**Kick-off memo: caged hand-controlled mini drone**

Our customer is a toy brand that sells online to families with children from eight up. It wants a caged mini drone that flies indoors without a remote. The child tosses it and it hovers. It then moves away from any hand that comes within 50 mm from one of four sides, from above or from below. It should also flip, roll along the floor on its edge and glow all round.

It has to be cheap. We plan 200,000 a year. The brand pays for every return, so breakages in the post and in the first week of play matter most.

Targets:

- No more than 105 mm across and 40 mm high, to suit a child's palm and a flat mailing box.
- No more than 30 g, ready to fly.
- 4 minutes of hover from a charge, and a recharge within an hour. The brand packs its own USB micro-B cable, whose plug body measures up to 11 by 7 mm.
- It survives a thumb pressing on the middle of its top with 30 N, and falls from 1.5 m onto a hard floor.
- A 10 mm finger stays off the turning blades. A blocked rotor switches off by itself.
- It meets EN 71 and EN 62115. The battery compartment opens only with a tool, and its fastener stays with the lid.
- The returns bench changes a battery, rotor or motor with hand tools and no soldering.

The maker is a toy moulding shop with hand assembly. Its moulds open in one direction, with no side actions, and it has no painting or metallising line. Any colour has to come without those.

Please come back with a layout, a list of pieces and an honest check against these targets.

The designer's answer:

## What 30 grams and a thumb demand

I aim for 27 g. In a hover four rotors would then lift 6.75 g each. The cage stands in their air and may cost a fifth of the thrust, so each must make 0.066 / 0.8 = 0.083 N. Flips need more, so I want full thrust of about 1.5 times the weight.

The other loads are 30 N on the crown and a fall from 1.5 m, which brings 0.027 × 9.81 × 1.5 = 0.4 J.

## Choosing the layout inside 105 by 40 mm

| Question | Chosen | Rejected, and why |
|---|---|---|
| Lift | Four fixed-pitch rotors | A coaxial pair: it needs a further mechanism to tilt toward a side |
| Guard | Saucer of two honeycomb domes | A ball: it is as high as it is wide, so 40 mm of height leaves a 40 mm ball. Open rings: hands reach the blades from above |
| Cell | Upright in a central tower | Flat under the board: its 7.5 mm does not fit the 3.8 mm there, so the board would have to rise, and the crown would still need a post |
| Motor | Brushed coreless, direct drive | Brushless: each needs a three-phase driver, too dear here |

The saucer is 94 mm across and 34.5 mm high. The rim is its widest part, so it can roll. The rotors stand 27.5 mm from the centre. Between the tower's face at 9 mm and the rim's inside at about 45.7 mm, a rotor that sweeps 32 mm keeps 2.5 and 2.2 mm. Neighbouring discs are 38.9 − 32 = 6.9 mm apart and turn opposite ways, which balances their drag.

## Four rotors from one small cell

| | Hover | Full throttle |
|---|---|---|
| Speed | 34,000 rpm | 42,000 rpm |
| Torque, each | 0.35 mN m | 0.55 mN m |
| Current, each motor | 0.8 A | 1.2 A |
| Voltage needed (17,500 rpm/V, 0.74 Ω) | 1.94 + 0.59 = 2.5 V | 2.4 + 0.89 = 3.3 V |

A full cell gives 4.2 − 4.8 × 0.15 = 3.5 V at full throttle, which leaves 0.2 V for transistor and leads; I have yet to sum their drop. The motor's own sintered bushes carry the 0.14 N of thrust. There is no gearing.

The can is 6 mm in diameter and 14 mm long. The blades pass about 2 mm under the nearest ribs of the lattice. A 15 mm can on the same seat would leave half of that. Clips over the can would meet the blades, so three ribs in the socket grip it, each with 0.15 mm of interference.

In a hover the motors are switched at 0.7 to 0.8 of full throttle, so the 200 mAh cell gives them 2.2 to 2.6 A, not 4 × 0.8 = 3.2 A. Lamps and electronics add 0.24 A, which makes 2.5 to 2.8 A: 0.9 × 0.2 / 2.5 = 0.072 h, or 4.3 minutes, at best and 3.9 at worst. Putting that back at 0.3 A takes 36 minutes plus the charger's tail.

A jammed motor draws about 4 A. The controller reads the cell's current through a shunt and drops all four motors within 50 ms when one takes over 2 A.

## A cage that lets air in and keeps fingers out

The upper ribs are 0.8 mm wide and 1.1 mm deep. The largest cells open 8.1 mm radially, or 8.8 mm along the slope, so a 10 mm rod cannot pass. Heavier ribs would be stiffer, but would cost mass and thrust. Over the rotors I must pay that price before release: the lattice modelled below gives way too easily there, and must become stiffer and stand higher above the blades, so that a child's push brings neither it nor a fingertip onto them. How deep the ribs and how high the dome must be for that push is still to be worked out, and there is little mass to spend on them: power in a hover grows as the weight to the power of 1.5, so 1 g more already leaves 4.3 × (27 / 28)^1.5 = 4.1 minutes at best. Weight and hover time must then be checked again.

Eight hooks join the halves. Each must give way by about 0.6 mm. If the rim's twist supplies half, the 0.9 mm tab strains by 1.5 × 0.9 × 0.3 / 3.35² = 3.6 %, within the 6 % or so usual for a PP snap. Without that twist it would be 7.2 %, so the rim's share must be calculated before release. Posts stand 0.12 mm behind the upper rim beside each hook, so a pinch cannot draw the 0.6 mm engagement.

A push on the crown lands on the sensor ring's flange, then runs through tower, skirt and board edge to the bosses and rests in the lower cage, whose floor stands on the battery cover. The tower's roof is the weak section. As a clamped plate of 16 mm span and 0.9 mm thickness under a 6.2 mm patch, it sees 3 × 30 / (2π × 0.9²) × 1.42 = 25 MPa. PP yields near 30 MPa. The guide webs stiffen the roof, but walls of 0.8 mm do not clamp it fully, so the margin is unproven: simply supported, it would see 37 MPa. Its real edges and webs must be calculated, and the roof thickened if they leave it near yield.

## Seeing a hand on six sides

Six infrared emitters look up, down and along the four diagonals. Four receivers look up, down, to the front and to the rear; each of the last two covers two diagonals. Stray light inside the cage would look like a hand. Each side emitter therefore sits in a black shield whose hood lines the rim's window. A black ring encloses the upward emitter, and a soft sleeve the downward one.

## Pieces that draw in one direction

| Piece | Material | Process | What that asks of the shape |
|---|---|---|---|
| Upper and lower cage | PP | Injection moulding | Cells draw vertically; recesses and windows let steel form the hooks and their catches |
| Pod cover, battery cover | PP | Injection moulding | The pod cover's side notches open downward |
| Propellers, two hands | PP | Injection moulding | Twisted parting, core pin for the bore |
| Sensor ring, four shields | Black PP | Injection moulding | Bores along the draw |
| Floor sleeve | TPE | Injection moulding | Parted at its shoulder |
| Two cell pads | EVA foam | Die cutting | Flat outline |
| Main board | FR4 | Etched, placed, reflowed | 28.6 mm octagon with a slot for the cell |

At 200,000 a year moulding is the plain choice. PP is tough and light: about 10.6 g of shells would weigh 10.6 × 1.05 / 0.90 = 12.4 g in ABS. PP does not take plain paint, so the colour is moulded in. Draft is mostly 1°. It is 3° at the lower cage's windows, the pod cover's notches and the latch tabs' sides, where the mould halves shut on each other.

Bought parts are the motors, cell, emitters, twelve lamps on four flexible strips, connectors, USB socket, switch and three screws.

## Wires kept clear of the blades

Motor leads leave below each can and run in a channel to their own 2.5 A plug. Each arm's lamp strip and side emitter share one keyed plug, so a harness can be tested on the bench. Its lamp lead passes through a second channel under a lip. The upward emitter's two wires climb the back of the tower between two ribs. Its plug does not fit a motor's socket.

The USB socket stands upright under the board and faces down through the floor. The power button is also the stop. Its stem ends 1 mm above the ground, so standing does not press it.

## Building and repairing it

1. Press the motors into the lower cage, plugs already on; a slit in each socket passes the leads.
2. Lay in the lamp strips, then the shields with their emitters.
3. Put in the floor sleeve and the finished board, and connect the plugs.
4. Fit the pod cover and drive its two screws from below.
5. Place the upward emitter and press the ring over it.
6. Press on the propellers, then snap on the upper cage.
7. From below, insert and connect the cell, add the lower pad and fit the battery cover.

The cell comes out after one screw. With the upper cage off, a fork enters the 0.8 mm gap over a can and lifts the propeller. For a motor, the ring and pod cover come off too, to reach its plug.

## Check against the brief

| Target | Verdict |
|---|---|
| 105 mm across, 40 mm high | Met: 94 and 34.5 mm |
| 30 g | To be tested: the budget is 27 g; weigh the first samples |
| 4 minutes of hover | To be tested: 3.9 to 4.3 minutes by calculation; the lamps must dim or the cell grow if the mean is under 4 |
| Recharge within an hour | To be tested: 36 minutes plus the tail |
| Micro-B cable, 11 by 7 mm plug | Met: the plug's side lies 13.6 − 7 / 2 = 10.1 mm from the centre, and the battery cover's corner reaches 9.2 mm |
| 30 N on the crown | To be tested, also with the thumb off centre: 25 to 37 MPa in the roof under a central push |
| Falls from 1.5 m | To be tested |
| Few breakages in the post and first week | Not shown: the box is not designed, and the stress of a fall on the rim is not calculated; both must come first |
| 10 mm finger off the blades | Not met; the weakest point. No rod passes, but an estimated 5 N over a rotor presses the lattice onto the blades. The motors should then cut out, but ribs and dome must change as said above |
| Blocked rotor switches off | To be tested |
| Reacts to a hand at 50 mm | To be tested on all six sides |
| EN 71, EN 62115 | To be tested; the lid needs a screwdriver and keeps its screw |
| Repairs without soldering | To be tested at the eight hooks, which must open without damage; cell and motors have plugs, and propellers press on |
| One-way moulds, no paint | Met |
| Toss, flip, roll, glow all round | To be tested: the flight control has to be worked out, and the lamps stand up to 39° apart |
| Cheap | Not costed; parts, moulds and hand assembly must be priced |

Thrust is my main trade-off. I estimate 44 g on a full cell, 38 g at half charge and 36 g near its end. That is 1.6, 1.4 and 1.3 times the weight, so flips will grow lazy as the cell empties. From half charge on it misses the 1.5 I want: the propellers must give more, or the weight must fall. Thrust must be measured before moulds are cut.

design.py (build123d, millimetres) builds the pieces and their assembly, and ends with product, the parts list, where each made piece names the folder of its shop programs. Its other words: bodies: what moves as one, the first standing still; joins: how the copies of a body hold; joints: a tree, each at 0 in the pose drawn; flexible: thin and springy; cables: drawn only; order: each copy with the way it comes from, and how far; show: about six seconds of the product at work; yearly: how many are made in a year; spec: the ratings, loads, sizes and flows of such a product; turn: leaves its place by turning; lead: screwed in along its way; drives: what moves each axis; balances: it walks, flies, swims or balances. Part 1 of 2:

FILE: design.py
"""Caged hand-controlled mini drone: four rotors and a pod between two honeycomb cages."""
import math

from build123d import *


DRAFT = 1
LEAN = math.tan(math.radians(DRAFT))
SHUT_OFF = 3  # the draft of windows, notches and tabs, at whose edges the mould's halves shut on each other
SHUT_LEAN = math.tan(math.radians(SHUT_OFF))
WALL = 0.8
PLAY = 0.2  # between two moulded faces
RELIEF = 0.05
LEAD_IN = 0.3

# Cages. A dome is (half width of its ellipse, half height, rise of its crown from the split).
RIM_R = 47
RIM_WALL = 1.2
RIM_IN = RIM_R - RIM_WALL
RIM_EDGE = 0.8
SPLIT_Z = 18
DOME = (55, 24.5, 16)
BOWL = (54, 23.5, -16.5)
RIB_W, BOWL_RIB_W = 0.8, 0.9
RIB_DEPTH = 1.1
DISC_R = 11.4
DOME_BAND_R = 45.6
BOWL_BAND_R = 44.2
# Honeycomb: 16 columns. Each ring of nodes is (radius, half angle of a column that lies on a rotor or a diagonal).
COLUMN = 22.5
NODES = [(DISC_R - RIB_W / 2, 11.3), (16.1, 9.6), (20, 13.9), (24.3, 9), (28.5, 16.1), (33, 8.4), (37.4, 13.6), (41.9, 10)]
RIM_NODE = 13.6
MAIN_CELLS = [(0, 1), (1, 3), (3, 5), (5, 7), (7, 8)]
SIDE_CELLS = [(0, 2), (2, 4), (4, 6), (6, 8)]
MOTOR_CELLS = [(1, 3), (3, 4), (4, 6), (6, 8)]
SLOTS, SLOT_W, SLOT_H, SLOT_FLANK, SLOT_CORNER = 12, 12.3, 2.15, 10, 0.9

# Latches, to both sides of each rotor.
LATCH_ANGLE = 15
LATCH_W = 3.9
LATCH_Z = 14.85
TAB_W, TAB_ROOT_W, TAB_T = 3.4, 5.6, 0.9
TAB_R = 45.6
TAB_END_Z, TAB_TOP = 13.7, 23.15  # a hook gives way by 0.6 mm, half by its tab and half by twisting the rim
HOOK_R, HOOK_Z, HOOK_LAND = 46.35, LATCH_Z - PLAY, 0.2
BACKER_ANGLE, BACKER_W, BACKER_H, BACKER_PLAY = 5.2, 1.6, 1.6, 0.12  # a post behind the upper rim to each side of a latch, so that a pinch can't draw the hook

# Lamps and side sensors in the lower rim.
LEDGE_Z = 13.5
WINDOW_R = 45.6
LAMP_WINDOW = (2.9, 16.8)  # width, top
SENSOR_WINDOW = (4.6, 17)
SENSOR_ANGLE = 45
STRIP_R, STRIP_T, STRIP_W = 44.4, 0.25, 4
LAMP_PITCH, LAMP_SIZE, LAMP_H = 20, 2, 0.85
LAMP_ANGLE = math.degrees(LAMP_PITCH / (STRIP_R + STRIP_T))
STRIP_RIB_ANGLE = 34
POST_W, POST_TOP = 1, 17
SHIELD_W, SHIELD_D, SHIELD_PLATE, SHIELD_R = 7.6, 4.4, 1.4, 45.5
SENSOR_Z = LEDGE_Z + SHIELD_D / 2
HOOD, HOOD_DROP, HOOD_SLOT_H = (4.4, 3.3, 1.35), 0.45, 1.9  # lines the window out to the rim's face, so that the beam lights none of the cage
PRONG_Y, PRONG_Z = 3, 16  # of the upper cage, behind each ear of a shield
EMITTER_D, EMITTER_L, EMITTER_FLANGE = 3, 4.2, (3.8, 1)  # T-1 (3 mm) lamp
TAIL_L = 8  # its legs, 2.54 mm apart, are soldered to the wires 3 mm behind the flange
BOOT_D, BOOT_END_D, BOOT_WALL = 4, 2.4, 0.2  # black heat-shrink over its back, legs and joints
EMITTER_R = SHIELD_R - EMITTER_L - 0.2  # a side emitter's flange
TAIL_R = EMITTER_R - EMITTER_FLANGE[1] - TAIL_L
STOP_TOP = 15.9  # the slender post on each diagonal
SHAFT_GRIP, SEAT_GRIP, MOTOR_GRIP, PLUG_GRIP = 0.04, 0.15, 0.3, 0.02  # interferences

# Upward and downward emitters.
CHIP, CHIP_LENS = (3.2, 1.6, 0.6), (1.5, 1.8)  # 1206 lamp with a lens
RING_D, RING_NOSE, RING_FLANGE = 4.9, 1.65, (6.2, 1.55)  # the dome rests on the flange, so the tower takes a push on the crown
RING_BORE, RING_KEY = 2.85, (2.4, 0.7)
RING_HOLE = RING_D + 0.3
SLEEVE_BORE, SLEEVE_ROOM, SLEEVE_NOSE, SLEEVE_SQUEEZE = 3.3, (4.7, 1.1), 1.6, 0.4
TOP_LEAD_D, TOP_LEAD_X, CLIP_TOP = 0.8, 5.6, 23.5  # the upward emitter's pair of wires climbs the tower's back
TOP_CORE, CHIP_PAD = TOP_LEAD_D / 2, 0.5  # one of these wires, and the pad under each end of the lamp

# Drives.
ARMS = {"right": 0, "rear": 90, "left": 180, "front": 270}
ROTOR_R = 27.5
MOTOR_D, MOTOR_L, MOTOR_Z = 6, 14, 5.3  # coreless 0614 can
SHAFT_D, SHAFT_L, SHAFT_INSIDE = 1, 2.6, 12
SOCKET_D, SOCKET_TOP = 8.5, 17.3  # clips over the can would meet the blades, so crush ribs hold it
SOCKET_GRIP, SOCKET_RIB_W, SOCKET_LEDGE, SOCKET_VENT, SOCKET_OPEN = 11, 0.25, 0.8, 4.2, 1.2
HUB_D, HUB_GAP, HUB_CAP, HUB_DIMPLE = 3.6, 0.8, 0.6, (1, 0.1)  # the cap stops on the shaft's end, and leaves a gap over the can for a lifting fork
HUB_H = SHAFT_L - HUB_GAP + HUB_CAP
HUB_Z = MOTOR_Z + MOTOR_L + HUB_GAP
BLADE_Z, BLADE_CAMBER = 1, 0.06  # the chord's height on the hub; the camber's share of the width
BLADE_T, BLADE_NOSE, BLADE_EDGE = 0.9, 0.6, 0.3  # middle, round leading edge, trailing edge: a blade is as thick as PP must be to fill
BLADE = [(1.2, 2, 32), (3.5, 3.6, 28), (6.5, 5.3, 24), (9.5, 5.9, 20), (12.5, 5.7, 17), (14.9, 4.9, 15), (15.9, 3.2, 14)]  # radius, width, pitch angle
PIP_D, PIP_H, PIP_R = 1, 0.3, 4.5  # two pips mark an anticlockwise propeller, and two on the pod each of its arms
CHANNEL_W, CHANNEL_GAP, CHANNEL_H, CHANNEL_END = 2.9, 1.1, 1.5, 39.8
CHANNEL_BED = RIB_DEPTH + RELIEF  # above the bowl's outer face
LIP_L, LIP_ROOM = 1.6, 1.3  # keeps the wires in the channel
ARM_TOP, LEAD_WINDOW_R = 7.2, 22.7
LADDER_R, LADDER_L = (33.2, 37.3, 41.4), 2.4

# Pod.
FLOOR_Z, FLOOR_T = 2.2, 1
FLOOR_TOP = FLOOR_Z + FLOOR_T
BOARD_HALF, BOARD_DIAGONAL, BOARD_CORNER = 14.3, 17.7, 2
BOARD_T, BOARD_Z = 0.8, 7
BOARD_TOP = BOARD_Z + BOARD_T
BOARD_PLAY = 0.15
PART_PLAY = 0.3  # between a part on the board and a moulded wall
TUB_TOP = 9.3
SHOULDER_Z, DECK_T = 13.1, 0.9  # skirt, shoulder, step and roof are that thick
STEP_W, STEP_Z = 20.4, 18.5
TOWER_W, TOWER_TOP, TOWER_CORNER = 18, 31.3, 2.2
TIERS = [(STEP_W, TOWER_CORNER + 0.3, SHOULDER_Z, STEP_Z), (TOWER_W, TOWER_CORNER, STEP_Z, TOWER_TOP)]  # width, corner, foot, top
CELL_W, CELL_T, CELL_L = 15, 7.5, 27  # 751525 pouch cell, with 2 mm of protection board on its lower end
CELL_WIDER, CELL_SWELL = 0.3, 0.15  # on each edge, and on each flat side
PAD_L, PAD_W, PAD_T, PAD_CORNER = CELL_W - 1, CELL_T - 1, 2, 1
ROOF_Z = TOWER_TOP - DECK_T  # the cell's stop: flat and closed, with the upward emitter on its other side
CELL_Z = (WALL + ROOF_Z - CELL_L) / 2  # both pads are squeezed by a third, and take 0.5 mm more or less of cell
CELL_WEB_X, CELL_WEB_Z = 4.6, 21.5
BAY_X, BAY_Y, BAY_TOP = CELL_W / 2 + PLAY + CELL_WIDER, CELL_T / 2 + PLAY + CELL_SWELL, 5.5
BOARD_SLOT = (2 * (BAY_X + PLAY), 2 * (BAY_Y + BOARD_PLAY), 1)
WELL_X, WELL_Y, BRIDGE_T = 6, 12.45, 0.7  # room for the cell's lead and plug, and the wall between them and the pouch
TOE_X, TOE_W, TOE_L = 3, 4, 1  # on the plug's side of the well, away from the leads
SCREW_D, PILOT_D, CLEAR_D, BOSS_D, HEAD_WELL = 1.4, 1.1, 1.7, 3, 3.1
POD_SCREW_L, COVER_SCREW_L, SCREW_PITCH = 6, 5, 0.45
COVER_NECK, CAPTIVE_D = (1, 1.4), 1.2  # the cover's screw cuts through its hole once, and then hangs in it by its neck
POD_SCREWS, POD_SCREW_Z = [(12.1, -9.8), (-12.1, 9.8)], 5.6
COVER_SCREW, COVER_SCREW_Z, COVER_BOSS_TOP = (0, -7.2), 1.3, 6.6
BOARD_PINS, PIN_D = [(8, -BOARD_HALF), (8, BOARD_HALF)], 1.2
BOARD_RESTS, REST_SIZE = (45, 225), (1.7, 1)  # they take the pull of the USB plug

ARM_SOCKET = (5.4, 2.7, 1.75)  # JST SUR, 4 poles, side entry
ARM_SOCKET_AT, ARM_PITCH = (13.5, -2.6), 0.8  # its mouth, along and across the arm
ARM_PLUG_NOSE, ARM_PLUG_HEAD = (4, 1.9, 1.1), 1.2
NOTCH_W, NOTCH_H = 12, 2.3
FLAT_PITCH, FLAT_DEPTH, FLAT_H = 1.2, 4.5, 1.55  # Molex Pico-EZmate, top entry
MOTOR_SOCKET_AT = {angle: (7.3, 1.6) if angle % 180 else (11.3, 3.6) for angle in ARMS.values()}  # along and across the arm
CELL_SOCKET_AT, CELL_POLES = (2.8, 8.8), 5
TOP_SOCKET, TOP_SOCKET_AT = (3.8, 2, 1.75), (TOP_LEAD_X, 7.15)  # JST SUR, 2 poles, top entry: it takes no motor's plug, and its own fits no motor's socket
TOP_PLUG_NOSE, TOP_PLUG_HEAD = (2.4, 1.3, 1.1), 0.55
USB_R, USB_ANGLE, USB_PLAY = 13.6, 225, 0.4
USB_SHELL, USB_MOUTH = (8, 2.9, 5), (6.9, 1.85, 3.5)  # USB micro-B receptacle, over its flared mouth
BUTTON_AT, BUTTON_BODY, BUTTON_D, BUTTON_H, BUTTON_TRAVEL = (11.3, 0), (4.5, 3), 2.4, 6, 0.25
DOWN_SENSOR_AT = (11.1, 7.8)
DOWN_RECEIVER_AT, DOWN_EYE = (-11.5, 0), (5.4, 4.6, 0.4)
UP_RECEIVER_AT, UP_EYE = (11.3, 8.4), (2.6, 3.6)
UP_RECEIVER_W, UP_RECEIVER_H = 4.1, 0.9  # with its solder
SIDE_RECEIVER_AT, SIDE_EYE = (14, 5.8), (7.8, 3.5)  # its face, along and across the arm, and its window
EYE_ARMS = (ARMS["rear"], ARMS["front"])  # each of their receivers looks out over two diagonals


def polar(r, angle):
    return r * math.cos(math.radians(angle)), r * math.sin(math.radians(angle))


def height(dome, r):
    """Height of a dome's outer face at a radius."""
    a, b, rise = dome
    return SPLIT_Z + rise - math.copysign(b, rise) * (1 - math.sqrt(1 - (r / a) ** 2))


def dome_arc(dome, r0, r1, depth=0):
    """A dome's section from r0 to r1, at a depth under its outer face."""
    a, b, rise = dome
    side = math.copysign(1, rise)
    start, end = (side * math.degrees(math.acos(r / a)) for r in (r0, r1))
    return EllipticalCenterArc((0, SPLIT_Z + rise - side * (b + depth)), a, b, start_angle=min(start, end), arc_size=abs(end - start))


def cell_flank(nodes, inset):
    """One side of a cell that lies along +x, from its inner to its outer cross rib, moved inward from the middle of the ribs."""
    points = [Vector(*polar(r, a)) for r, a in nodes]
    ways = [(b - a).normalized() for a, b in zip(points, points[1:])]
    normals = [Vector(way.Y, -way.X) for way in ways]

    def on_ring(k, r):
        start = points[k] + normals[k] * inset
        along = start.dot(ways[k])
        return start + ways[k] * (math.sqrt(along ** 2 - start.length ** 2 + r ** 2) - along)

    corners = [p + (m + n) * inset / (1 + m.dot(n)) for p, m, n in zip(points[1:], normals, normals[1:])]
    return [on_ring(0, nodes[0][0] + inset), *corners, on_ring(-1, nodes[-1][0] - inset)]


def cell_opening(dome, band_r, rib_w, first, last, column):
    """The drafted opening of the honeycomb cell between two rings of nodes."""
    nodes = [(r, COLUMN - a if column % 2 else a) for r, a in [*NODES, (band_r + rib_w / 2, RIM_NODE)][first:last + 1]]
    left = cell_flank(nodes, rib_w / 2)
    right = [Vector(p.X, -p.Y) for p in left]
    side = math.copysign(1, dome[2])
    outside, inside = height(dome, nodes[0][0]) + side * 0.2, height(dome, nodes[-1][0]) - side * (RIB_DEPTH + 1)
    with BuildPart() as opening:
        with BuildSketch(Plane.XY.offset(outside)):
            with BuildLine():
                Polyline(*left)
                Polyline(*right)
                for k in (0, -1):
                    ThreePointArc(left[k], (left[k].length, 0), right[k])
            make_face()
        extrude(amount=inside - outside)
        draft(opening.faces().sort_by(Axis.Z)[1:-1], Plane.XY.offset((outside + inside + side * 2) / 2), -side * DRAFT)
    return Rot(Z=column * COLUMN) * opening.part


def web(outline, width, free_end, lean=LEAN):
    """An upright rib with that (radius, height) outline, width thick at its free end, "top" or "bottom", and drafted from there."""
    low, high = min(z for _, z in outline) - 0.1, max(z for _, z in outline) + 0.1
    thin, thick = width / 2, width / 2 + (high - low) * lean
    below, above = (thick, thin) if free_end == "top" else (thin, thick)
    with BuildPart() as rib:
        with BuildSketch(Plane.XZ):
            Polygon(*outline, align=None)
        extrude(amount=thick + 1, both=True)
        with BuildSketch(Plane.YZ):
            Polygon((-below, low), (below, low), (above, high), (-above, high), align=None)
        extrude(amount=2 * RIM_R, both=True, mode=Mode.INTERSECT)
    return rib.part


def rim_slot():
    """One of the slots in the upper rim, open toward the split."""
    flank = math.tan(math.radians(SLOT_FLANK))
    with BuildPart() as slot:
        with BuildSketch(Plane.YZ.offset(RIM_IN - 0.8)) as outline:
            foot, head = SLOT_W / 2 + flank, SLOT_W / 2 - SLOT_H * flank
            Polygon((-foot, SPLIT_Z - 1), (foot, SPLIT_Z - 1), (head, SPLIT_Z + SLOT_H), (-head, SPLIT_Z + SLOT_H), align=None)
            fillet(outline.vertices().group_by(Axis.Y)[-1], SLOT_CORNER)
        extrude(amount=4)
    return slot.part


def tab_face(z):
    """Radius of a latch tab's outer face."""
    return TAB_R - (z - LATCH_Z) * LEAN


def latch_places():
    return [Rot(Z=angle + way * LATCH_ANGLE) for angle in ARMS.values() for way in (1, -1)]


def latch_recess():
    """The recess in the upper rim through which the mould forms the top of a hook."""
    top = TAB_TOP + 1
    return web([(tab_face(SPLIT_Z), SPLIT_Z), (RIM_R + 2, SPLIT_Z), (RIM_R + 2, top), (tab_face(top), top)], LATCH_W, "bottom")


def rim_window(width, top):
    """A window in the lower rim, open downward so that it needs no slide."""
    return web([(WINDOW_R, top), (WINDOW_R - top * SHUT_LEAN, 0), (RIM_R + 2, 0), (RIM_R + 2, top)], width, "top", SHUT_LEAN)


def rim_windows():
    """The windows of one quarter of the lower rim, each with its angle: three lamps, two latches, one sensor."""
    lamp, latch = rim_window(*LAMP_WINDOW), rim_window(LATCH_W, LATCH_Z)
    return [(lamp, -LAMP_ANGLE), (lamp, 0), (lamp, LAMP_ANGLE), (latch, -LATCH_ANGLE), (latch, LATCH_ANGLE), (rim_window(*SENSOR_WINDOW), SENSOR_ANGLE)]


def octagon(grow, z=0):
    """The board's outline, grown on all sides."""
    with BuildSketch(Plane.XY.offset(z)) as outline:
        Rectangle(2 * (BOARD_HALF + grow), 2 * (BOARD_HALF + grow))
        Rectangle(2 * (BOARD_DIAGONAL + grow), 2 * (BOARD_DIAGONAL + grow), rotation=45, mode=Mode.INTERSECT)
        fillet(outline.vertices(), BOARD_CORNER + grow)
    return outline.sketch


def bay_outline(grow, z, slide=0):
    """The battery bay with the well for the lead behind it, grown on all sides; slide is the room that the cover needs to slide home."""
    with BuildSketch(Plane.XY.offset(z)) as outline:
        with Locations((0, slide / 2)):
            Rectangle(2 * (BAY_X + grow), 2 * (BAY_Y + grow) + slide)
        Rectangle(2 * (WELL_X + grow), WELL_Y + grow, align=(Align.CENTER, Align.MIN))
        inner = [v for v in outline.vertices() if abs(v.X) < WELL_X + grow + 0.1 and v.Y < WELL_Y]
        fillet([v for v in outline.vertices() if v not in inner], 0.4 + grow)
    return outline.sketch


def flat_width(poles):
    return poles * FLAT_PITCH + 1.8


def side_notches(free_end, bottom, plug_top, eye_top, lean=LEAN):
    """The openings in the pod's sides, for each arm's plugs and for the two side receivers"""
    notch = lambda width, top: web([(BOARD_HALF - 2, bottom), (BOARD_HALF + 3, bottom), (BOARD_HALF + 3 - (top - bottom) * lean, top), (BOARD_HALF - 2, top)], width, free_end, lean)
    plugs, eye = notch(NOTCH_W, plug_top), Pos(0, SIDE_RECEIVER_AT[1]) * notch(SIDE_EYE[0], eye_top)
    return [*(Rot(Z=angle) * plugs for angle in ARMS.values()), *(Rot(Z=angle) * eye for angle in EYE_ARMS)]


def make_upper_cage():
    with BuildPart() as cage:
        # Dome and rim.
        with BuildSketch(Plane.XZ) as section:
            outer_r, inner_r, hole_r = RIM_R - 4 * LEAN, RIM_IN - 4 * LEAN, RING_HOLE / 2
            with BuildLine():
                dome_arc(DOME, hole_r, outer_r)
                dome_arc(DOME, hole_r, inner_r, RIB_DEPTH)
                Polyline((outer_r, height(DOME, outer_r)), (RIM_R, SPLIT_Z), (RIM_IN, SPLIT_Z), (inner_r, height(DOME, inner_r) - RIB_DEPTH))
                Line((hole_r, height(DOME, hole_r)), (hole_r, height(DOME, hole_r) - RIB_DEPTH))
            make_face()
            fillet(section.vertices().sort_by(Axis.X)[-2], RIM_EDGE)
        revolve(axis=Axis.Z)
        # Honeycomb.
        cells = [cell_opening(DOME, DOME_BAND_R, RIB_W, *rings, column) for column, group in enumerate((MAIN_CELLS, SIDE_CELLS)) for rings in group]
        with PolarLocations(0, 8):
            add(cells, mode=Mode.SUBTRACT)
        slot = rim_slot()
        with PolarLocations(0, SLOTS):
            add(slot, mode=Mode.SUBTRACT)
        # Latches: a root behind the rim, the recess, and a tab with its hook. The tab's tip is bevelled to pass the lamp strip.
        back = lambda z: (tab_face(z) - TAB_T, z)
        in_rim = lambda z: [(TAB_R - 0.2, TAB_TOP), (RIM_IN + 0.3, TAB_TOP - 0.6), (RIM_IN + 0.3, z)]
        root = web([back(SPLIT_Z), back(TAB_TOP), *in_rim(SPLIT_Z)], TAB_ROOT_W, "bottom")
        tab = web([back(SPLIT_Z + 1), back(HOOK_Z), (TAB_R - TAB_T / 2, TAB_END_Z), (TAB_R, TAB_END_Z), (HOOK_R, HOOK_Z - HOOK_LAND), (HOOK_R, HOOK_Z),
                   (tab_face(HOOK_Z), HOOK_Z), (tab_face(SPLIT_Z + 1), SPLIT_Z + 1)], TAB_W, "bottom", SHUT_LEAN)
        keeper = web([(STRIP_R - PLAY, SPLIT_Z), (STRIP_R - PLAY - 0.1, TAB_TOP + 0.05), *in_rim(SPLIT_Z)], WALL, "bottom")  # keeps the lamp strip down
        for feature, mode in ((root, Mode.ADD), (keeper, Mode.ADD), (latch_recess(), Mode.SUBTRACT), (tab, Mode.ADD)):
            with Locations(latch_places()):
                add(feature, mode=mode)
        # Prongs that come down over and behind each sensor shield, and lock it in its window
        face, over = SHIELD_R - SHIELD_PLATE - 0.15, LEDGE_Z + SHIELD_D + PLAY
        heel = face - POST_W
        prong = web([(face, over), (face - RELIEF, PRONG_Z + 0.5), (face - LEAD_IN, PRONG_Z), (heel, PRONG_Z), (heel - 0.15, height(DOME, heel) - RIB_DEPTH + 0.3), *in_rim(over)], WALL, "bottom")
        with Locations([Rot(Z=turn + SENSOR_ANGLE) * Pos(0, way * PRONG_Y) for turn in ARMS.values() for way in (1, -1)]):
            add(prong)
    return cage.part


def over_bowl_line(r0, r1, lift):
    """Three points of a line that follows the bowl, lifted above its outer face."""
    return [(r, height(BOWL, r) + lift) for r in (r0, (r0 + r1) / 2, r1)]


def motor_arm():
    """A motor's socket, with the wire channels from the pod to it and from it to the rim."""
    inner, outer = ROTOR_R - SOCKET_D / 2 + 0.6, ROTOR_R + SOCKET_D / 2 - 0.6
    start, end = BOARD_HALF + 0.5, BOWL_BAND_R + 0.2
    with BuildPart() as arm:
        add(web([*over_bowl_line(start, inner, 0.15), (inner, ARM_TOP), (start, ARM_TOP)], CHANNEL_W, "top"))
        with BuildSketch(Plane.XZ):
            with BuildLine():
                keel = ThreePointArc(*over_bowl_line(outer, end, -0.1))
                edge = ThreePointArc(*over_bowl_line(outer, CHANNEL_END, CHANNEL_BED + CHANNEL_H))
                Polyline(keel @ 1, (end, LEDGE_Z - 0.4), (CHANNEL_END + 0.5, height(BOWL, CHANNEL_END + 0.5) + CHANNEL_BED + 0.1), edge @ 1)
                Line(edge @ 0, keel @ 0)
            make_face()
        extrude(amount=CHANNEL_W / 2, both=True)
        with BuildSketch(Plane.XY.offset(MOTOR_Z - SOCKET_LEDGE)):
            with Locations((ROTOR_R, 0)):
                Circle(SOCKET_D / 2)
        extrude(amount=SOCKET_TOP - MOTOR_Z + SOCKET_LEDGE, taper=DRAFT)
        with Locations((ROTOR_R + SOCKET_OPEN, 0, MOTOR_Z)):
            Box(SOCKET_D / 2, SOCKET_D, SOCKET_LEDGE, align=(Align.MIN, Align.CENTER, Align.MAX), mode=Mode.SUBTRACT)
        # The outer and the inner groove.
        with BuildSketch(Plane.XZ):
            with BuildLine():
                bed = ThreePointArc(*over_bowl_line(outer + 0.7, CHANNEL_END + 0.6, CHANNEL_BED))
                Polyline(bed @ 1, (CHANNEL_END + 0.6, LEDGE_Z), (outer + 0.7, LEDGE_Z), bed @ 0)
            make_face()
        extrude(amount=CHANNEL_GAP / 2, both=True, mode=Mode.SUBTRACT)
        groove_end = LEAD_WINDOW_R + 0.2
        add(web([*over_bowl_line(start + 1, groove_end, CHANNEL_BED), (groove_end, ARM_TOP + 1), (start + 0.9, ARM_TOP + 1)], CHANNEL_GAP, "bottom"), mode=Mode.SUBTRACT)
    return arm.part


def lead_window():
    """Lets a motor's leads from under the can into the inner groove; it is open downward"""
    top, end = ARM_TOP + 0.2, ROTOR_R - SOCKET_VENT / 2 + 0.4
    flare = (top - FLOOR_Z) * SHUT_LEAN
    return web([(LEAD_WINDOW_R - flare, FLOOR_Z), (end + flare, FLOOR_Z), (end, top), (LEAD_WINDOW_R, top)], CHANNEL_GAP + 0.15, "top", SHUT_LEAN)


def lead_slit():
    """Opens a socket from its mouth down to that window: a motor goes in and comes out with its plug on"""
    start, end = LEAD_WINDOW_R + 0.1, ROTOR_R - SOCKET_VENT / 2
    return web([(start, ARM_TOP + 0.1), (end, ARM_TOP + 0.1), (end, SOCKET_TOP + 1), (start, SOCKET_TOP + 1)], CHANNEL_GAP, "bottom")


def lip_line(length, lift):
    """The two ends of a line along the outer channel, above its middle opening."""
    middle, slope = LADDER_R[1], (height(BOWL, LADDER_R[1] + 1) - height(BOWL, LADDER_R[1] - 1)) / 2
    return [(middle + way * length / 2, height(BOWL, middle) + CHANNEL_BED + lift + way * slope * length / 2) for way in (-1, 1)]


def wire_lip():
    """Covers half of the outer channel; the wires are pushed in past it"""
    with BuildPart() as lip:
        with BuildSketch(Plane.XZ):
            Polygon(*lip_line(LIP_L, LIP_ROOM), *reversed(lip_line(LIP_L, LIP_ROOM + WALL)), align=None)
        extrude(amount=CHANNEL_W / 2)
    return lip.part


def motor_bore():
    """The seat of a 6 mm coreless motor: a drafted bore with a lead-in, three ribs with straight crests that grip the can, a ledge and an air hole."""
    crest, bore, vent = (MOTOR_D - MOTOR_GRIP) / 2, MOTOR_D / 2 + 0.02, SOCKET_VENT / 2
    mouth = bore + (SOCKET_TOP - MOTOR_Z) * LEAN
    rib = web([(crest, MOTOR_Z), (mouth + 0.2, MOTOR_Z), (mouth + 0.2, SOCKET_TOP), (crest, MOTOR_Z + SOCKET_GRIP)], SOCKET_RIB_W, "top")
    with BuildPart() as seat:
        with BuildSketch(Plane.XZ):
            Polygon((0, 0), (vent, 0), (vent, MOTOR_Z), (bore, MOTOR_Z), (mouth, SOCKET_TOP - LEAD_IN), (mouth + 0.15, SOCKET_TOP + 0.1), (0, SOCKET_TOP + 0.1), align=None)
        revolve(axis=Axis.Z)
        with PolarLocations(0, 3):
            add(rib, mode=Mode.SUBTRACT)
    return seat.part


def screw_places():
    """The pod's two screws, each with its x toward the nearest wall."""
    return [Pos(x, y) * Rot(Z=0 if x > 0 else 180) for x, y in POD_SCREWS]


def head_well():
    """The well in the pod's floor for the head of a screw."""
    with BuildPart() as well:
        with BuildSketch(Plane.XY.offset(FLOOR_Z - 1)):
            Circle(HEAD_WELL / 2 + 4 * LEAN)
        extrude(amount=POD_SCREW_Z - FLOOR_Z + 1, taper=DRAFT)
    return well.part


def make_lower_cage():
    with BuildPart() as cage:
        # Bowl and rim, with the ledge for the lamp strips.
        with BuildSketch(Plane.XZ) as section:
            outer_r, inner_r, hub_r, ramp_r = RIM_R - 4.5 * LEAN, RIM_IN - 4.5 * LEAN, BOARD_HALF + 0.6, BOWL_BAND_R - 1.2
            with BuildLine():
                dome_arc(BOWL, hub_r, outer_r)
                dome_arc(BOWL, hub_r, ramp_r, RIB_DEPTH)
                Polyline((outer_r, height(BOWL, outer_r)), (RIM_R, SPLIT_Z), (RIM_IN + 0.2, SPLIT_Z), (RIM_IN, SPLIT_Z - 0.4), (inner_r, LEDGE_Z),
                         (BOWL_BAND_R + 0.15, LEDGE_Z), (ramp_r, height(BOWL, ramp_r) + RIB_DEPTH))
                Line((hub_r, height(BOWL, hub_r)), (hub_r, height(BOWL, hub_r) + RIB_DEPTH))
            make_face()
            fillet(section.vertices().sort_by(Axis.X)[-2], RIM_EDGE)
        revolve(axis=Axis.Z)
        # Honeycomb; under the motors the cross ribs lie at the columns' wide places.
        side_cells = [(1, 2), *SIDE_CELLS[1:]]
        cells = [cell_opening(BOWL, BOWL_BAND_R, BOWL_RIB_W, *rings, column) for column, group in enumerate((MOTOR_CELLS, side_cells, MAIN_CELLS[1:], side_cells)) for rings in group]
        with PolarLocations(0, 4):
            add(cells, mode=Mode.SUBTRACT)
        # Arms.
        arm, bore = motor_arm(), motor_bore()
        with PolarLocations(0, 4):
            add(arm)
        with PolarLocations(ROTOR_R, 4):
            add(bore, mode=Mode.SUBTRACT)
        with BuildSketch():
            for r in LADDER_R:
                with PolarLocations(r, 4):
                    Rectangle(LADDER_L, CHANNEL_GAP)
        extrude(amount=LEDGE_Z, mode=Mode.SUBTRACT)
        window, slit, lip = lead_window(), lead_slit(), wire_lip()
        with PolarLocations(0, 4):
            add(window, mode=Mode.SUBTRACT)
            add(slit, mode=Mode.SUBTRACT)
            add(lip)
        # Posts behind the lamps, ribs in front of the strips, backers beside the latches, and a stop behind each side emitter.
        foot_z, foot_r, face = height(BOWL, BOWL_BAND_R) + 0.25, BOWL_BAND_R + 0.3, STRIP_R - 0.02
        lamp_post = web([(face - POST_W - 0.15, foot_z), (foot_r, foot_z), (foot_r, LEDGE_Z - 0.1), (face, LEDGE_Z - 0.1), (face - RELIEF, POST_TOP - 0.5),
                         (face - LEAD_IN, POST_TOP), (face - POST_W - RELIEF, POST_TOP)], POST_W, "top")
        face, back, top = STRIP_R + STRIP_T + RELIEF, RIM_IN - BACKER_PLAY, SPLIT_Z + BACKER_H
        rib_foot = [(face, LEDGE_Z - 0.1), (RIM_IN + 0.3, LEDGE_Z - 0.1)]
        strip_rib = web([*rib_foot, (RIM_IN + 0.3, POST_TOP), (face + LEAD_IN, POST_TOP), (face + RELIEF, POST_TOP - 0.5)], WALL, "top")
        backer = web([*rib_foot, (RIM_IN + 0.3, SPLIT_Z - PLAY), (back, SPLIT_Z - PLAY), (back - 0.02, top - 0.6), (back - LEAD_IN, top), (face + 0.11, top)], BACKER_W, "top")
        with Locations([Rot(Z=turn + n * LAMP_ANGLE) for turn in ARMS.values() for n in (-1, 0, 1)]):
            add(lamp_post)
        with Locations([Rot(Z=turn + way * STRIP_RIB_ANGLE) for turn in ARMS.values() for way in (1, -1)]):
            add(strip_rib)
        with Locations([latch * Rot(Z=way * BACKER_ANGLE) for latch in latch_places() for way in (1, -1)]):
            add(backer)
        stop_r, root_r = TAIL_R - PLAY, NODES[5][0] + 0.2
        stop = web([*over_bowl_line(stop_r - POST_W - 0.15, root_r, RIB_DEPTH - 0.4), (root_r - 0.05, height(BOWL, root_r) + RIB_DEPTH + 0.3), (stop_r + RELIEF, LEDGE_Z - 2),
                    (stop_r - RELIEF, STOP_TOP - 1), (stop_r - LEAD_IN, STOP_TOP), (stop_r - POST_W, STOP_TOP)], WALL, "top")
        with PolarLocations(0, 4, SENSOR_ANGLE):
            add(stop)
        windows = [Rot(Z=angle) * window for window, angle in rim_windows()]
        with PolarLocations(0, 4):
            add(windows, mode=Mode.SUBTRACT)
        # The tub that takes the board
        extrude(octagon(BOARD_PLAY + WALL + 0.15, FLOOR_Z), amount=TUB_TOP - FLOOR_Z, taper=DRAFT / 2)
        extrude(octagon(BOARD_PLAY + 0.03, TUB_TOP), amount=FLOOR_TOP - TUB_TOP, taper=DRAFT / 2, mode=Mode.SUBTRACT)
        for notch in side_notches("bottom", BOARD_TOP - 0.3, TUB_TOP + 1, TUB_TOP + 1):
            add(notch, mode=Mode.SUBTRACT)
        # Bosses, rests and locating pins under the board
        with BuildSketch(Plane.XY.offset(FLOOR_TOP)):
            with Locations(screw_places()):
                Circle(HEAD_WELL / 2 + WALL)
                Rectangle(BOARD_HALF + 0.6 - POD_SCREWS[0][0], HEAD_WELL + 0.6, align=(Align.MIN, Align.CENTER))
            for angle in BOARD_RESTS:
                with PolarLocations(BOARD_DIAGONAL - 0.25, 1, angle):
                    with GridLocations(1, 2.2 * REST_SIZE[1], 1, 2):
                        Rectangle(*REST_SIZE)
        extrude(amount=BOARD_Z - FLOOR_TOP, taper=DRAFT)
        with BuildSketch(Plane.XY.offset(FLOOR_TOP)):
            with Locations(BOARD_PINS):
                Circle(PIN_D / 2)
        extrude(amount=BOARD_TOP - 0.1 - FLOOR_TOP, taper=DRAFT / 2)
        well = head_well()
        with Locations(POD_SCREWS):
            add(well, mode=Mode.SUBTRACT)
            Cylinder(CLEAR_D / 2, BOARD_Z, align=(Align.CENTER, Align.CENTER, Align.MIN), mode=Mode.SUBTRACT)
        # Battery bay, the bridge under which the cell's leads pass, its recess for the cell's socket, and the boss for the cover
        with BuildSketch(Plane.XY.offset(FLOOR_TOP)):
            RectangleRounded(2 * (BAY_X + WALL), 2 * (BAY_Y + WALL), 1 + WALL)
        extrude(amount=BAY_TOP - FLOOR_TOP, taper=DRAFT)
        extrude(bay_outline(0, FLOOR_Z), amount=BAY_TOP, mode=Mode.SUBTRACT)
        with BuildSketch(Plane.XY.offset(FLOOR_TOP)):
            with Locations((0, BAY_Y + WALL / 2)):
                Rectangle(2 * WELL_X + WALL, BRIDGE_T + RELIEF)
        extrude(amount=BOARD_Z - FLOOR_TOP, taper=DRAFT / 2)
        with BuildSketch(Plane.XY.offset(BOARD_Z)):
            with Locations(CELL_SOCKET_AT):
                RectangleRounded(FLAT_DEPTH + 2 * PART_PLAY, flat_width(CELL_POLES) + 2 * PART_PLAY, PART_PLAY)
        extrude(amount=-FLAT_H - PART_PLAY, mode=Mode.SUBTRACT)
        with BuildSketch(Plane.XY.offset(FLOOR_TOP)):
            with Locations(COVER_SCREW):
                Circle(BOSS_D / 2)
        extrude(amount=COVER_BOSS_TOP - FLOOR_TOP, taper=DRAFT)
        # Openings in the floor
        with BuildSketch(Plane.XY.offset(FLOOR_Z)):
            with Locations((TOE_X, WELL_Y)):
                Rectangle(TOE_W + 0.4, 2 * (WALL + PLAY))
            with Locations(BUTTON_AT):
                Circle(BUTTON_D / 2 + 0.3)
            with Locations(DOWN_SENSOR_AT):
                Circle(RING_HOLE / 2)
            with Locations(DOWN_RECEIVER_AT):
                RectangleRounded(*DOWN_EYE)
            with PolarLocations(USB_R, 1, USB_ANGLE):
                RectangleRounded(USB_SHELL[1] + 2 * USB_PLAY, USB_SHELL[0] + 2 * USB_PLAY, 0.6)
        extrude(amount=FLOOR_T, mode=Mode.SUBTRACT)
        with BuildSketch(Plane.XY.offset(FLOOR_TOP)):
            with PolarLocations(USB_R, 1, USB_ANGLE):
                RectangleRounded(USB_SHELL[1] + 2 * (USB_PLAY + LEAD_IN), USB_SHELL[0] + 2 * (USB_PLAY + LEAD_IN), 0.6 + LEAD_IN)
        extrude(amount=-LEAD_IN - RELIEF, taper=45, mode=Mode.SUBTRACT)
        with Locations(Pos(*COVER_SCREW, FLOOR_Z) * Rot(X=180)):
            CounterSinkHole(PILOT_D / 2, SCREW_D / 2 + RELIEF, COVER_BOSS_TOP - FLOOR_Z)
    return cage.part


def square(width, corner, z):
    with BuildSketch(Plane.XY.offset(z)) as outline:
        RectangleRounded(width, width, corner)
    return outline.sketch


def skirt_notches():
    """The side openings, and the slit through skirt and shoulder by which the upward emitter's lead leaves"""
    start, end, bottom, top = STEP_W / 2 + RELIEF, BOARD_HALF + 3, BOARD_TOP - 1, SHOULDER_Z + 0.2
    slit = Pos(TOP_LEAD_X, 0) * Rot(Z=90) * web([(start - 0.1, bottom), (end, bottom), (end - (top - bottom) * SHUT_LEAN, top), (start, top)], TOP_LEAD_D + 0.6, "top", SHUT_LEAN)
    return [*side_notches("top", bottom, BOARD_TOP + NOTCH_H, BOARD_TOP + SIDE_EYE[1], SHUT_LEAN), slit]


def make_pod_cover():
    with BuildPart() as cover:
        # Skirt, step and tower. The skirt enters the tub and bears on the board's edge.
        extrude(octagon(0, BOARD_TOP), amount=SHOULDER_Z - BOARD_TOP, taper=DRAFT)
        fillet(cover.edges().group_by(Axis.Z)[-1], 0.6)
        for width, corner, bottom, top in TIERS:
            extrude(square(width, corner, bottom), amount=top - bottom, taper=DRAFT)
            fillet(cover.edges().group_by(Axis.Z)[-1], 0.6)
        extrude(octagon(-DECK_T, BOARD_TOP), amount=SHOULDER_Z - BOARD_TOP - DECK_T, taper=DRAFT, mode=Mode.SUBTRACT)
        for width, corner, bottom, top in TIERS:
            extrude(square(width - 2 * WALL, corner - WALL, bottom - DECK_T), amount=top - bottom, taper=DRAFT, mode=Mode.SUBTRACT)
        for notch in skirt_notches():
            add(notch, mode=Mode.SUBTRACT)
        # Four webs that guide the cell
        side, roof = TOWER_W / 2 - WALL + 0.2, ROOF_Z + 0.2
        guide = web([(BAY_Y - 0.1, roof), (BAY_Y, CELL_WEB_Z + 1.5), (BAY_Y + 0.8, CELL_WEB_Z), (side, CELL_WEB_Z), (side - 0.15, roof)], WALL, "bottom")
        with Locations([Pos(way * CELL_WEB_X, 0) * Rot(Z=angle) for way in (1, -1) for angle in (90, 270)]):
            add(guide)
        # Collar for the sensor ring, with a notch for its key
        collar_h = RING_FLANGE[1] - PLAY
        with BuildSketch(Plane.XY.offset(TOWER_TOP)):
            Circle(RING_FLANGE[0] / 2 + WALL)
            Circle((RING_FLANGE[0] - SEAT_GRIP) / 2, mode=Mode.SUBTRACT)
            Rectangle(RING_KEY[0] + PLAY, RING_FLANGE[0], align=(Align.CENTER, Align.MIN), mode=Mode.SUBTRACT)
        extrude(amount=collar_h)
        with Locations((0, 0, TOWER_TOP + collar_h)):
            Cone((RING_FLANGE[0] - SEAT_GRIP) / 2 - RELIEF, RING_FLANGE[0] / 2 + 0.15, LEAD_IN + 0.1, align=(Align.CENTER, Align.CENTER, Align.MAX), mode=Mode.SUBTRACT)
        # Two ribs that pinch the upward emitter's lead where it passes the blades, and the pips of the anticlockwise arms
        root, crest = TOWER_W / 2 - WALL / 2, STEP_W / 2 - 0.2
        clip = web([(root, STEP_Z - WALL / 2), (crest - 0.3, STEP_Z - WALL / 2), (crest, STEP_Z - 0.3), (crest - 0.1, CLIP_TOP - 0.5), (root, CLIP_TOP)], WALL - 0.1, "top")
        with Locations([Pos(TOP_LEAD_X + way * (TOP_LEAD_D + WALL) / 2, 0) * Rot(Z=90) for way in (1, -1)]):
            add(clip)
        with BuildSketch(Plane.XY.offset(SHOULDER_Z)):
            with GridLocations(2 * PIP_D, STEP_W / 2 + BOARD_HALF, 2, 2):
                Circle(PIP_D / 2)
        extrude(amount=PIP_H)
        # Screw bosses, tied to the skirt, and the window of the upper receiver
        with BuildSketch(Plane.XY.offset(SHOULDER_Z - DECK_T)):
            with Locations(screw_places()):
                Circle(BOSS_D / 2)
                Rectangle(BOARD_HALF - 0.4 - POD_SCREWS[0][0], BOSS_D - 0.6, align=(Align.MIN, Align.CENTER))
        extrude(amount=BOARD_TOP - SHOULDER_Z + DECK_T, taper=DRAFT / 2)
        with Locations([Pos(x, y, BOARD_TOP) * Rot(X=180) for x, y in POD_SCREWS]):
            CounterSinkHole(PILOT_D / 2, SCREW_D / 2 + RELIEF, SHOULDER_Z - BOARD_TOP - WALL)
        with BuildSketch(Plane.XY.offset(SHOULDER_Z)):
            with Locations((UP_RECEIVER_AT[0] + 0.5, UP_RECEIVER_AT[1])):
                RectangleRounded(*UP_EYE, 0.8)
        extrude(amount=-DECK_T, mode=Mode.SUBTRACT)
        # Room for that receiver inside the skirt's foot
        with BuildSketch(Plane.XY.offset(BOARD_TOP)):
            with Locations(UP_RECEIVER_AT):
                RectangleRounded(UP_RECEIVER_W + 2 * PART_PLAY, UP_RECEIVER_W + 2 * PART_PLAY, PART_PLAY)
        extrude(amount=UP_RECEIVER_H + PART_PLAY, mode=Mode.SUBTRACT)
    return cover.part


def make_battery_cover():
    """A shallow tray under the cell, on which the drone stands, with a toe at the back and a screw in front"""
    with BuildPart() as cover:
        extrude(bay_outline(WALL, FLOOR_Z, TOE_L + 0.1), amount=-FLOOR_Z, taper=DRAFT)
        fillet(cover.edges().group_by(Axis.Z)[0], 0.6)
        with BuildSketch(Plane.XY.offset(FLOOR_Z)):
            with Locations(COVER_SCREW):
                Circle(2)
                Rectangle(4, -COVER_SCREW[1] - BAY_Y - WALL / 2, align=(Align.CENTER, Align.MIN))
        extrude(amount=COVER_SCREW_Z - FLOOR_Z, taper=DRAFT)
        extrude(bay_outline(0, FLOOR_Z, TOE_L + 0.1), amount=WALL - FLOOR_Z, mode=Mode.SUBTRACT)
        with BuildSketch(Plane.YZ.offset(TOE_X)):
            back, under = WELL_Y + WALL, FLOOR_TOP + PLAY
            Polygon((WELL_Y, FLOOR_Z), (back, FLOOR_Z), (back, under), (back + TOE_L - LEAD_IN, under), (back + TOE_L, under + 0.2),
                    (back + TOE_L, under + WALL), (WELL_Y, under + WALL), align=None)
        extrude(amount=TOE_W / 2, both=True)
        with Locations((*COVER_SCREW, FLOOR_Z)):
            Hole(CAPTIVE_D / 2, FLOOR_Z)
    return cover.part


def blade_slope(angle, hand):
    """Rise of the blade that points along +x, for each millimetre of y; hand is 1 for anticlockwise, seen from above."""
    return hand * math.tan(math.radians(angle))


def propeller(hand):
    with BuildPart() as blade:
        for r, width, angle in BLADE:
            with BuildSketch(Plane.YZ.offset(r)):
                at = lambda y, lift: (y, BLADE_Z + y * blade_slope(angle, hand) + lift)
                nose, tail, crest = hand * (width - BLADE_NOSE) / 2, -hand * width / 2, BLADE_CAMBER * max(width, 5)
                with BuildLine():
                    for side in (1, -1):
                        ThreePointArc(at(tail, side * BLADE_EDGE / 2), at(0, crest + side * BLADE_T / 2), at(nose, side * BLADE_NOSE / 2))
                    ThreePointArc(at(nose, BLADE_NOSE / 2), at(nose + hand * BLADE_NOSE / 3, 0), at(nose, -BLADE_NOSE / 2))
                    Line(at(tail, -BLADE_EDGE / 2), at(tail, BLADE_EDGE / 2))
                make_face()
        loft()
        if hand > 0:
            with Locations((PIP_R, 0, BLADE_Z + BLADE_T / 2)):
                Cylinder(PIP_D / 2, BLADE_T / 2 + PIP_H, align=(Align.CENTER, Align.CENTER, Align.MIN))
    with BuildPart() as rotor:
        Cylinder(HUB_D / 2, HUB_H, align=(Align.CENTER, Align.CENTER, Align.MIN))
        fillet(rotor.edges().sort_by(Axis.Z)[-1], 0.25)
        with PolarLocations(0, 2):
            add(blade.part)
        with Locations(Rot(X=180)):
            CounterSinkHole((SHAFT_D - SHAFT_GRIP) / 2, SHAFT_D / 2 + 0.2, HUB_H - HUB_CAP)
        with Locations((0, 0, HUB_H)):
            Hole(HUB_DIMPLE[0] / 2, HUB_DIMPLE[1])
    return rotor.part


def make_propeller_cw():
    return propeller(-1)


def make_propeller_ccw():
    return propeller(1)


def make_sensor_ring():
    """The black cap over the upward emitter; it stands on the tower's roof, at z = 0."""
    bore, (flange_d, flange_t), (key_w, key_l) = RING_BORE / 2, RING_FLANGE, RING_KEY
    top = flange_t + RING_NOSE
    with BuildPart() as ring:
        with BuildSketch(Plane.XZ) as section:
            Polygon((bore, 0), (flange_d / 2, 0), (flange_d / 2, flange_t), (RING_D / 2, flange_t), (RING_D / 2 - RING_NOSE * LEAN, top), (bore, top), align=None)
            fillet(section.vertices().group_by(Axis.Y)[-1], 0.4)
        revolve(axis=Axis.Z)
        with BuildSketch():
            with Locations((0, flange_d / 2)):
                Rectangle(key_w, 2 * key_l)
        extrude(amount=flange_t - PLAY)
        # The room in its underside for the emitter on its joints, and for the lead under the key
        with BuildSketch():
            Rectangle(CHIP[1] + 0.1, CHIP[0] + 0.2)
        extrude(amount=TOP_CORE + CHIP[2] + RELIEF, mode=Mode.SUBTRACT)
        with BuildSketch():
            Rectangle(TOP_LEAD_D, flange_d, align=(Align.CENTER, Align.MIN))
        extrude(amount=CHIP[2] + RELIEF, mode=Mode.SUBTRACT)
    return ring.part


def make_floor_sleeve():
    """Black and soft: squeezed between the pod's floor, at z = 0, and the board, it shuts the downward emitter in"""
    bore, (room_d, room_h), body, top = SLEEVE_BORE / 2, SLEEVE_ROOM, RING_FLANGE[0] / 2, BOARD_Z - FLOOR_TOP + SLEEVE_SQUEEZE
    nose = RING_HOLE / 2 - RELIEF
    with BuildPart() as sleeve:
        with BuildSketch(Plane.XZ):
            Polygon((bore, -SLEEVE_NOSE), (nose - 0.2, -SLEEVE_NOSE), (nose, LEAD_IN - SLEEVE_NOSE), (nose, 0), (body, 0), (body - top * LEAN, top), (room_d / 2, top),
                    (room_d / 2 - RELIEF, top - room_h), (bore + 0.1, top - room_h - 0.6), align=None)
        revolve(axis=Axis.Z)
    return sleeve.part


def make_sensor_shield():
    """The black tube round a side emitter, its plate, and the hood that enters the rim's window; the plate's face is at z = 0, and +x points down."""
    hood_w, hood_h, hood_l = HOOD
    bore = (EMITTER_D - SEAT_GRIP) / 2
    with BuildPart() as shield:
        with BuildSketch():
            RectangleRounded(SHIELD_D, SHIELD_W, 0.4)
        extrude(amount=SHIELD_PLATE, taper=DRAFT)
        with BuildSketch(Plane.XY.offset(SHIELD_PLATE)):
            Circle(SHIELD_D / 2 - 0.04)
        extrude(amount=EMITTER_L + 0.2 - SHIELD_PLATE, taper=DRAFT / 2)
        with Locations((0, 0, EMITTER_L + 0.2)):
            CounterSinkHole(bore, EMITTER_D / 2 + 0.12, EMITTER_L + 0.2, counter_sink_angle=60)
        with BuildSketch():
            with Locations((HOOD_DROP, 0)):
                RectangleRounded(hood_h, hood_w, 0.4)
        extrude(amount=-hood_l, taper=DRAFT)
        with BuildSketch():
            with Locations((HOOD_DROP, 0)):
                RectangleRounded(HOOD_SLOT_H, 2 * bore - 0.1, 0.6)
        extrude(amount=-hood_l, mode=Mode.SUBTRACT)
    return shield.part

def make_foam_pad():
    with BuildPart() as pad:
        with BuildSketch():
            RectangleRounded(PAD_L, PAD_W, PAD_CORNER)
        extrude(amount=PAD_T)
    return pad.part


def usb_place():
    return Rot(Z=USB_ANGLE) * Pos(USB_R, 0) * Rot(Z=90)


def make_main_board():
    with BuildPart() as board:
        extrude(octagon(0), amount=BOARD_T)
        with BuildSketch():
            RectangleRounded(*BOARD_SLOT)
            with Locations(POD_SCREWS):
                Circle(CLEAR_D / 2)
            with Locations(BOARD_PINS):
                Circle(PIN_D / 2 + BOARD_PLAY)
        extrude(amount=BOARD_T, mode=Mode.SUBTRACT)
    return board.part


# Bought parts.
def make_motor():
    """Can, end cap and the magnet on its tube, with a sintered bush at each end of the tube"""
    can, bush, tube, magnet = MOTOR_D / 2, SHAFT_D / 2 + 0.015, 0.8, 2.15
    with BuildPart() as motor:
        with BuildSketch(Plane.XZ) as section:
            Polygon((0, 0), (can, 0), (can, MOTOR_L), (bush, MOTOR_L), (bush, MOTOR_L - 1.5), (tube, MOTOR_L - 1.5), (tube, 5.5), (bush, 5.5), (bush, 4), (magnet, 4),
                    (magnet, MOTOR_L - 0.6), (can - 0.3, MOTOR_L - 0.6), (can - 0.3, MOTOR_L - SHAFT_INSIDE - 0.03), (0, MOTOR_L - SHAFT_INSIDE - 0.03), align=None)
            fillet(section.vertices().group_by(Axis.X)[-1], 0.3)
        revolve(axis=Axis.Z)
    return motor.part


def make_motor_rotor():
    """Shaft, commutator disc and the cup of copper winding"""
    shaft, foot, cup = SHAFT_D / 2, MOTOR_L - SHAFT_INSIDE, (2.3, 2.55)
    with BuildPart() as rotor:
        with BuildSketch(Plane.XZ):
            Polygon((0, foot), (shaft, foot), (shaft, 2.8), (cup[1], 2.8), (cup[1], MOTOR_L - 1.5), (cup[0], MOTOR_L - 1.5), (cup[0], 3.6), (shaft, 3.6),
                    (shaft, MOTOR_L + SHAFT_L - 0.1), (shaft - 0.1, MOTOR_L + SHAFT_L), (0, MOTOR_L + SHAFT_L), align=None)
        revolve(axis=Axis.Z)
    return rotor.part


def make_motor_ccw():
    """The same can, with its brushes set for the other way."""
    return make_motor()


def make_motor_ccw_rotor():
    return make_motor_rotor()


def make_cell():
    with BuildPart() as cell:
        with BuildSketch():
            RectangleRounded(CELL_W, CELL_T, 1.5)
        extrude(amount=CELL_L)
        fillet(cell.edges().filter_by(Plane.XY), 0.5)
    return cell.part


def make_emitter():
    """Pre-wired: the boot insulates its legs, and keeps the light of its back from the receivers. Its flange ends at z = 0, and it shines along +z."""
    collar, flange_t = EMITTER_FLANGE[0] / 2 + BOOT_WALL, EMITTER_FLANGE[1]
    end = -flange_t - TAIL_L
    with BuildPart() as lamp:
        Cylinder(EMITTER_D / 2, EMITTER_L, align=(Align.CENTER, Align.CENTER, Align.MIN))
        fillet(lamp.edges().sort_by(Axis.Z)[-1], EMITTER_D / 2 - 0.1)
        with BuildSketch(Plane.XZ):
            Polygon((0, 0), (0, end), (BOOT_END_D / 2, end), (BOOT_D / 2, end + 2), (BOOT_D / 2, -flange_t - 0.5), (collar, -flange_t), (collar, 0), align=None)
        revolve(axis=Axis.Z)
    return lamp.part


def chip_emitter():
    """Stands on z = 0, lies along y and shines along +z."""
    (length, width, base), (lens_d, high) = CHIP, CHIP_LENS
    with BuildPart() as lamp:
        Cylinder(lens_d / 2, high, align=(Align.CENTER, Align.CENTER, Align.MIN))
        fillet(lamp.edges().sort_by(Axis.Z)[-1], lens_d / 2 - 0.1)
        Box(width, length, base, align=(Align.CENTER, Align.CENTER, Align.MIN))
    return lamp.part


def make_top_emitter():
    """Pre-wired: it stands on its two solder joints, and the far pad's wire runs under it, past the near joint"""
    (length, width, _), chip = CHIP, chip_emitter()
    with BuildPart() as lamp:
        with Locations((0, 0, TOP_CORE)):
            add(chip)
        with BuildSketch():
            with Locations((0, length / 2)):
                Rectangle(width / 2, CHIP_PAD, align=(Align.MIN, Align.MAX))
            with Locations((0, -length / 2)):
                Rectangle(width, CHIP_PAD, align=(Align.CENTER, Align.MIN))
        extrude(amount=TOP_CORE)
    return lamp.part


def make_floor_emitter():
    return chip_emitter()


def make_lamp_strip():
    """Three pitches of flexible LED strip, as it lies in the rim."""
    with BuildPart() as strip:
        with BuildSketch(Plane.XZ.rotated((0, 0, -1.5 * LAMP_ANGLE))):
            with Locations((STRIP_R, 0)):
                Rectangle(STRIP_T, STRIP_W, align=Align.MIN)
        revolve(axis=Axis.Z, revolution_arc=3 * LAMP_ANGLE)
    return strip.part


def make_lamp():
    """One of the strip's colour LEDs; it shines along +x."""
    with BuildPart() as lamp:
        Box(LAMP_H, LAMP_SIZE, LAMP_SIZE, align=(Align.MIN, Align.CENTER, Align.CENTER))
    return lamp.part


def arm_plug_nose(grow):
    """Section of an arm's plug, with the two ribs that key it."""
    width, _, high = ARM_PLUG_NOSE
    with BuildSketch(Plane.YZ) as nose:
        with Locations((0, ARM_SOCKET[2] / 2)):
            Rectangle(width - 0.8 + grow, high + grow)
        with Locations((0, ARM_SOCKET[2] / 2 - high / 4)):
            Rectangle(width + grow, high / 2 + grow)
    return nose.sketch


def make_arm_socket():
    """Its mouth is at x = 0 and faces +x."""
    width, depth, high = ARM_SOCKET
    with BuildPart() as socket:
        Box(depth, width, high, align=(Align.MAX, Align.CENTER, Align.MIN))
        extrude(arm_plug_nose(0), amount=-ARM_PLUG_NOSE[1], mode=Mode.SUBTRACT)
    return socket.part


def make_arm_plug():
    with BuildPart() as plug:
        with Locations((0, 0, ARM_SOCKET[2] / 2)):
            Box(ARM_PLUG_HEAD, ARM_SOCKET[0] - 0.4, ARM_SOCKET[2] - 0.2, align=(Align.MIN, Align.CENTER, Align.CENTER))
        extrude(arm_plug_nose(PLUG_GRIP), amount=-ARM_PLUG_NOSE[1])
    return plug.part


def flat_plug_outline(poles, grow):
    """Outline of a flat plug, keyed by its two ears; its wires leave toward +y."""
    width = poles * FLAT_PITCH + 0.3
    with BuildSketch(Plane.XY.offset(0.3)) as outline:
        with Locations((0, FLAT_DEPTH / 2)):
            Rectangle(width + grow, FLAT_DEPTH - 0.6 + grow / 2, align=(Align.CENTER, Align.MAX))
        Rectangle(width + 0.6 + grow, 1.2 + grow)
    return outline.sketch


def flat_socket(poles):
    with BuildPart() as socket:
        Box(flat_width(poles), FLAT_DEPTH, FLAT_H, align=(Align.CENTER, Align.CENTER, Align.MIN))
        extrude(flat_plug_outline(poles, 0), amount=FLAT_H, mode=Mode.SUBTRACT)
    return socket.part


def flat_plug(poles):
    with BuildPart() as plug:
        extrude(flat_plug_outline(poles, PLUG_GRIP), amount=FLAT_H - 0.2)
    return plug.part


def make_cell_socket():
    return flat_socket(CELL_POLES)


def make_cell_plug():
    return flat_plug(CELL_POLES)


def top_plug_nose(grow):
    """Section of the upward emitter's plug at its socket's mouth, with the two ribs that key it."""
    width, _, thick = TOP_PLUG_NOSE
    with BuildSketch(Plane.XY.offset(TOP_SOCKET[2])) as nose:
        Rectangle(width - 0.8 + grow, thick + grow)
        with Locations((0, thick / 4)):
            Rectangle(width + grow, thick / 2 + grow)
    return nose.sketch


def make_sensor_socket():
    """Its poles lie along x, and its mouth faces +z."""
    with BuildPart() as socket:
        Box(*TOP_SOCKET, align=(Align.CENTER, Align.CENTER, Align.MIN))
        extrude(top_plug_nose(0), amount=-TOP_PLUG_NOSE[1], mode=Mode.SUBTRACT)
    return socket.part


def make_sensor_plug():
    width, depth, high = TOP_SOCKET
    with BuildPart() as plug:
        with Locations((0, 0, high)):
            Box(width - 0.4, depth - 0.4, TOP_PLUG_HEAD, align=(Align.CENTER, Align.CENTER, Align.MIN))
        extrude(top_plug_nose(PLUG_GRIP), amount=-TOP_PLUG_NOSE[1])
    return plug.part


def make_motor_socket():
    return flat_socket(2)


def make_motor_plug():
    return flat_plug(2)


def make_usb_socket():
    with BuildPart() as socket:
        for (width, thick, depth), mode in ((USB_SHELL, Mode.ADD), (USB_MOUTH, Mode.SUBTRACT)):
            with BuildSketch(Plane.XY.offset(USB_SHELL[2])) as outline:
                Rectangle(width, thick)
                chamfer(outline.vertices().group_by(Axis.Y)[0], 0.75)
            extrude(amount=-depth, mode=mode)
        with Locations((0, 0.3, 0)):
            Box(5, 0.6, USB_SHELL[2] - 0.8, align=(Align.CENTER, Align.CENTER, Align.MIN))
    return socket.part


def make_switch():
    size, high = BUTTON_BODY
    with BuildPart() as body:
        Box(size, size, high, align=(Align.CENTER, Align.CENTER, Align.MIN))
        with Locations((0, 0, high)):
            Hole(BUTTON_D / 2 + 0.03, 2)
        with Locations((0, 0, high - 2)):
            Cylinder(BUTTON_D / 2 + 0.43, 0.5 + BUTTON_TRAVEL, align=(Align.CENTER, Align.CENTER, Align.MIN), mode=Mode.SUBTRACT)
    return body.part


def make_button():
    with BuildPart() as button:
        with BuildSketch(Plane.XY.offset(BUTTON_BODY[1] - 2 + BUTTON_TRAVEL)):
            Circle(BUTTON_D / 2 + 0.4)
        extrude(amount=0.5)
        with BuildSketch(button.faces().sort_by(Axis.Z)[-1]):
            Circle(BUTTON_D / 2)
        extrude(amount=BUTTON_H - BUTTON_BODY[1] + 1.5 - BUTTON_TRAVEL)
        fillet(button.edges().sort_by(Axis.Z)[-1], 0.3)
    return button.part


def tapping_screw(length, neck=None):
    under_head = [(SCREW_D / 2, -neck[1] - 0.1), (neck[0] / 2, -neck[1]), (neck[0] / 2, 0)] if neck else [(SCREW_D / 2, 0)]
    with BuildPart() as screw:
        with BuildSketch(Plane.XZ):
            Polygon((0, -length), (0.15, -length), (SCREW_D / 2, 1.1 - length), *under_head, (1.35, 0), (1.35, 0.65), (0.95, 1.15), (0, 1.15), align=None)
        revolve(axis=Axis.Z)
        with BuildSketch(Plane.XY.offset(1.15)):
            Rectangle(1.5, 0.35)
            Rectangle(0.35, 1.5)
        extrude(amount=-0.6, mode=Mode.SUBTRACT)
    return screw.part


def make_pod_screw():
    return tapping_screw(POD_SCREW_L)


def make_cover_screw():
    return tapping_screw(COVER_SCREW_L, COVER_NECK)


# Places.
DOWN = Rot(Y=180)

if __name__ == "__main__":
    arms = [Rot(Z=angle) for angle in ARMS.values()]
    heads = [Rot(Z=angle - SENSOR_ANGLE) for angle in ARMS.values()]
    motor, shaft, cw = make_motor(), make_motor_rotor(), make_propeller_cw()
    motor_ccw, shaft_ccw, ccw = make_motor_ccw(), make_motor_ccw_rotor(), make_propeller_ccw()
    shield, emitter, strip, lamp = make_sensor_shield(), make_emitter(), make_lamp_strip(), make_lamp()
    arm_socket, arm_plug, motor_socket, motor_plug = make_arm_socket(), make_arm_plug(), make_motor_socket(), make_motor_plug()
    pod_screw, pad = make_pod_screw(), make_foam_pad()
    motor_socket_places = [Rot(Z=angle) * Pos(*at, BOARD_TOP) * Rot(Z=-90) for angle, at in MOTOR_SOCKET_AT.items()]
    cell_socket_place, sensor_socket_place = Pos(*CELL_SOCKET_AT, BOARD_Z) * Rot(Z=90) * DOWN, Pos(*TOP_SOCKET_AT, BOARD_TOP) * Rot(Z=-90)
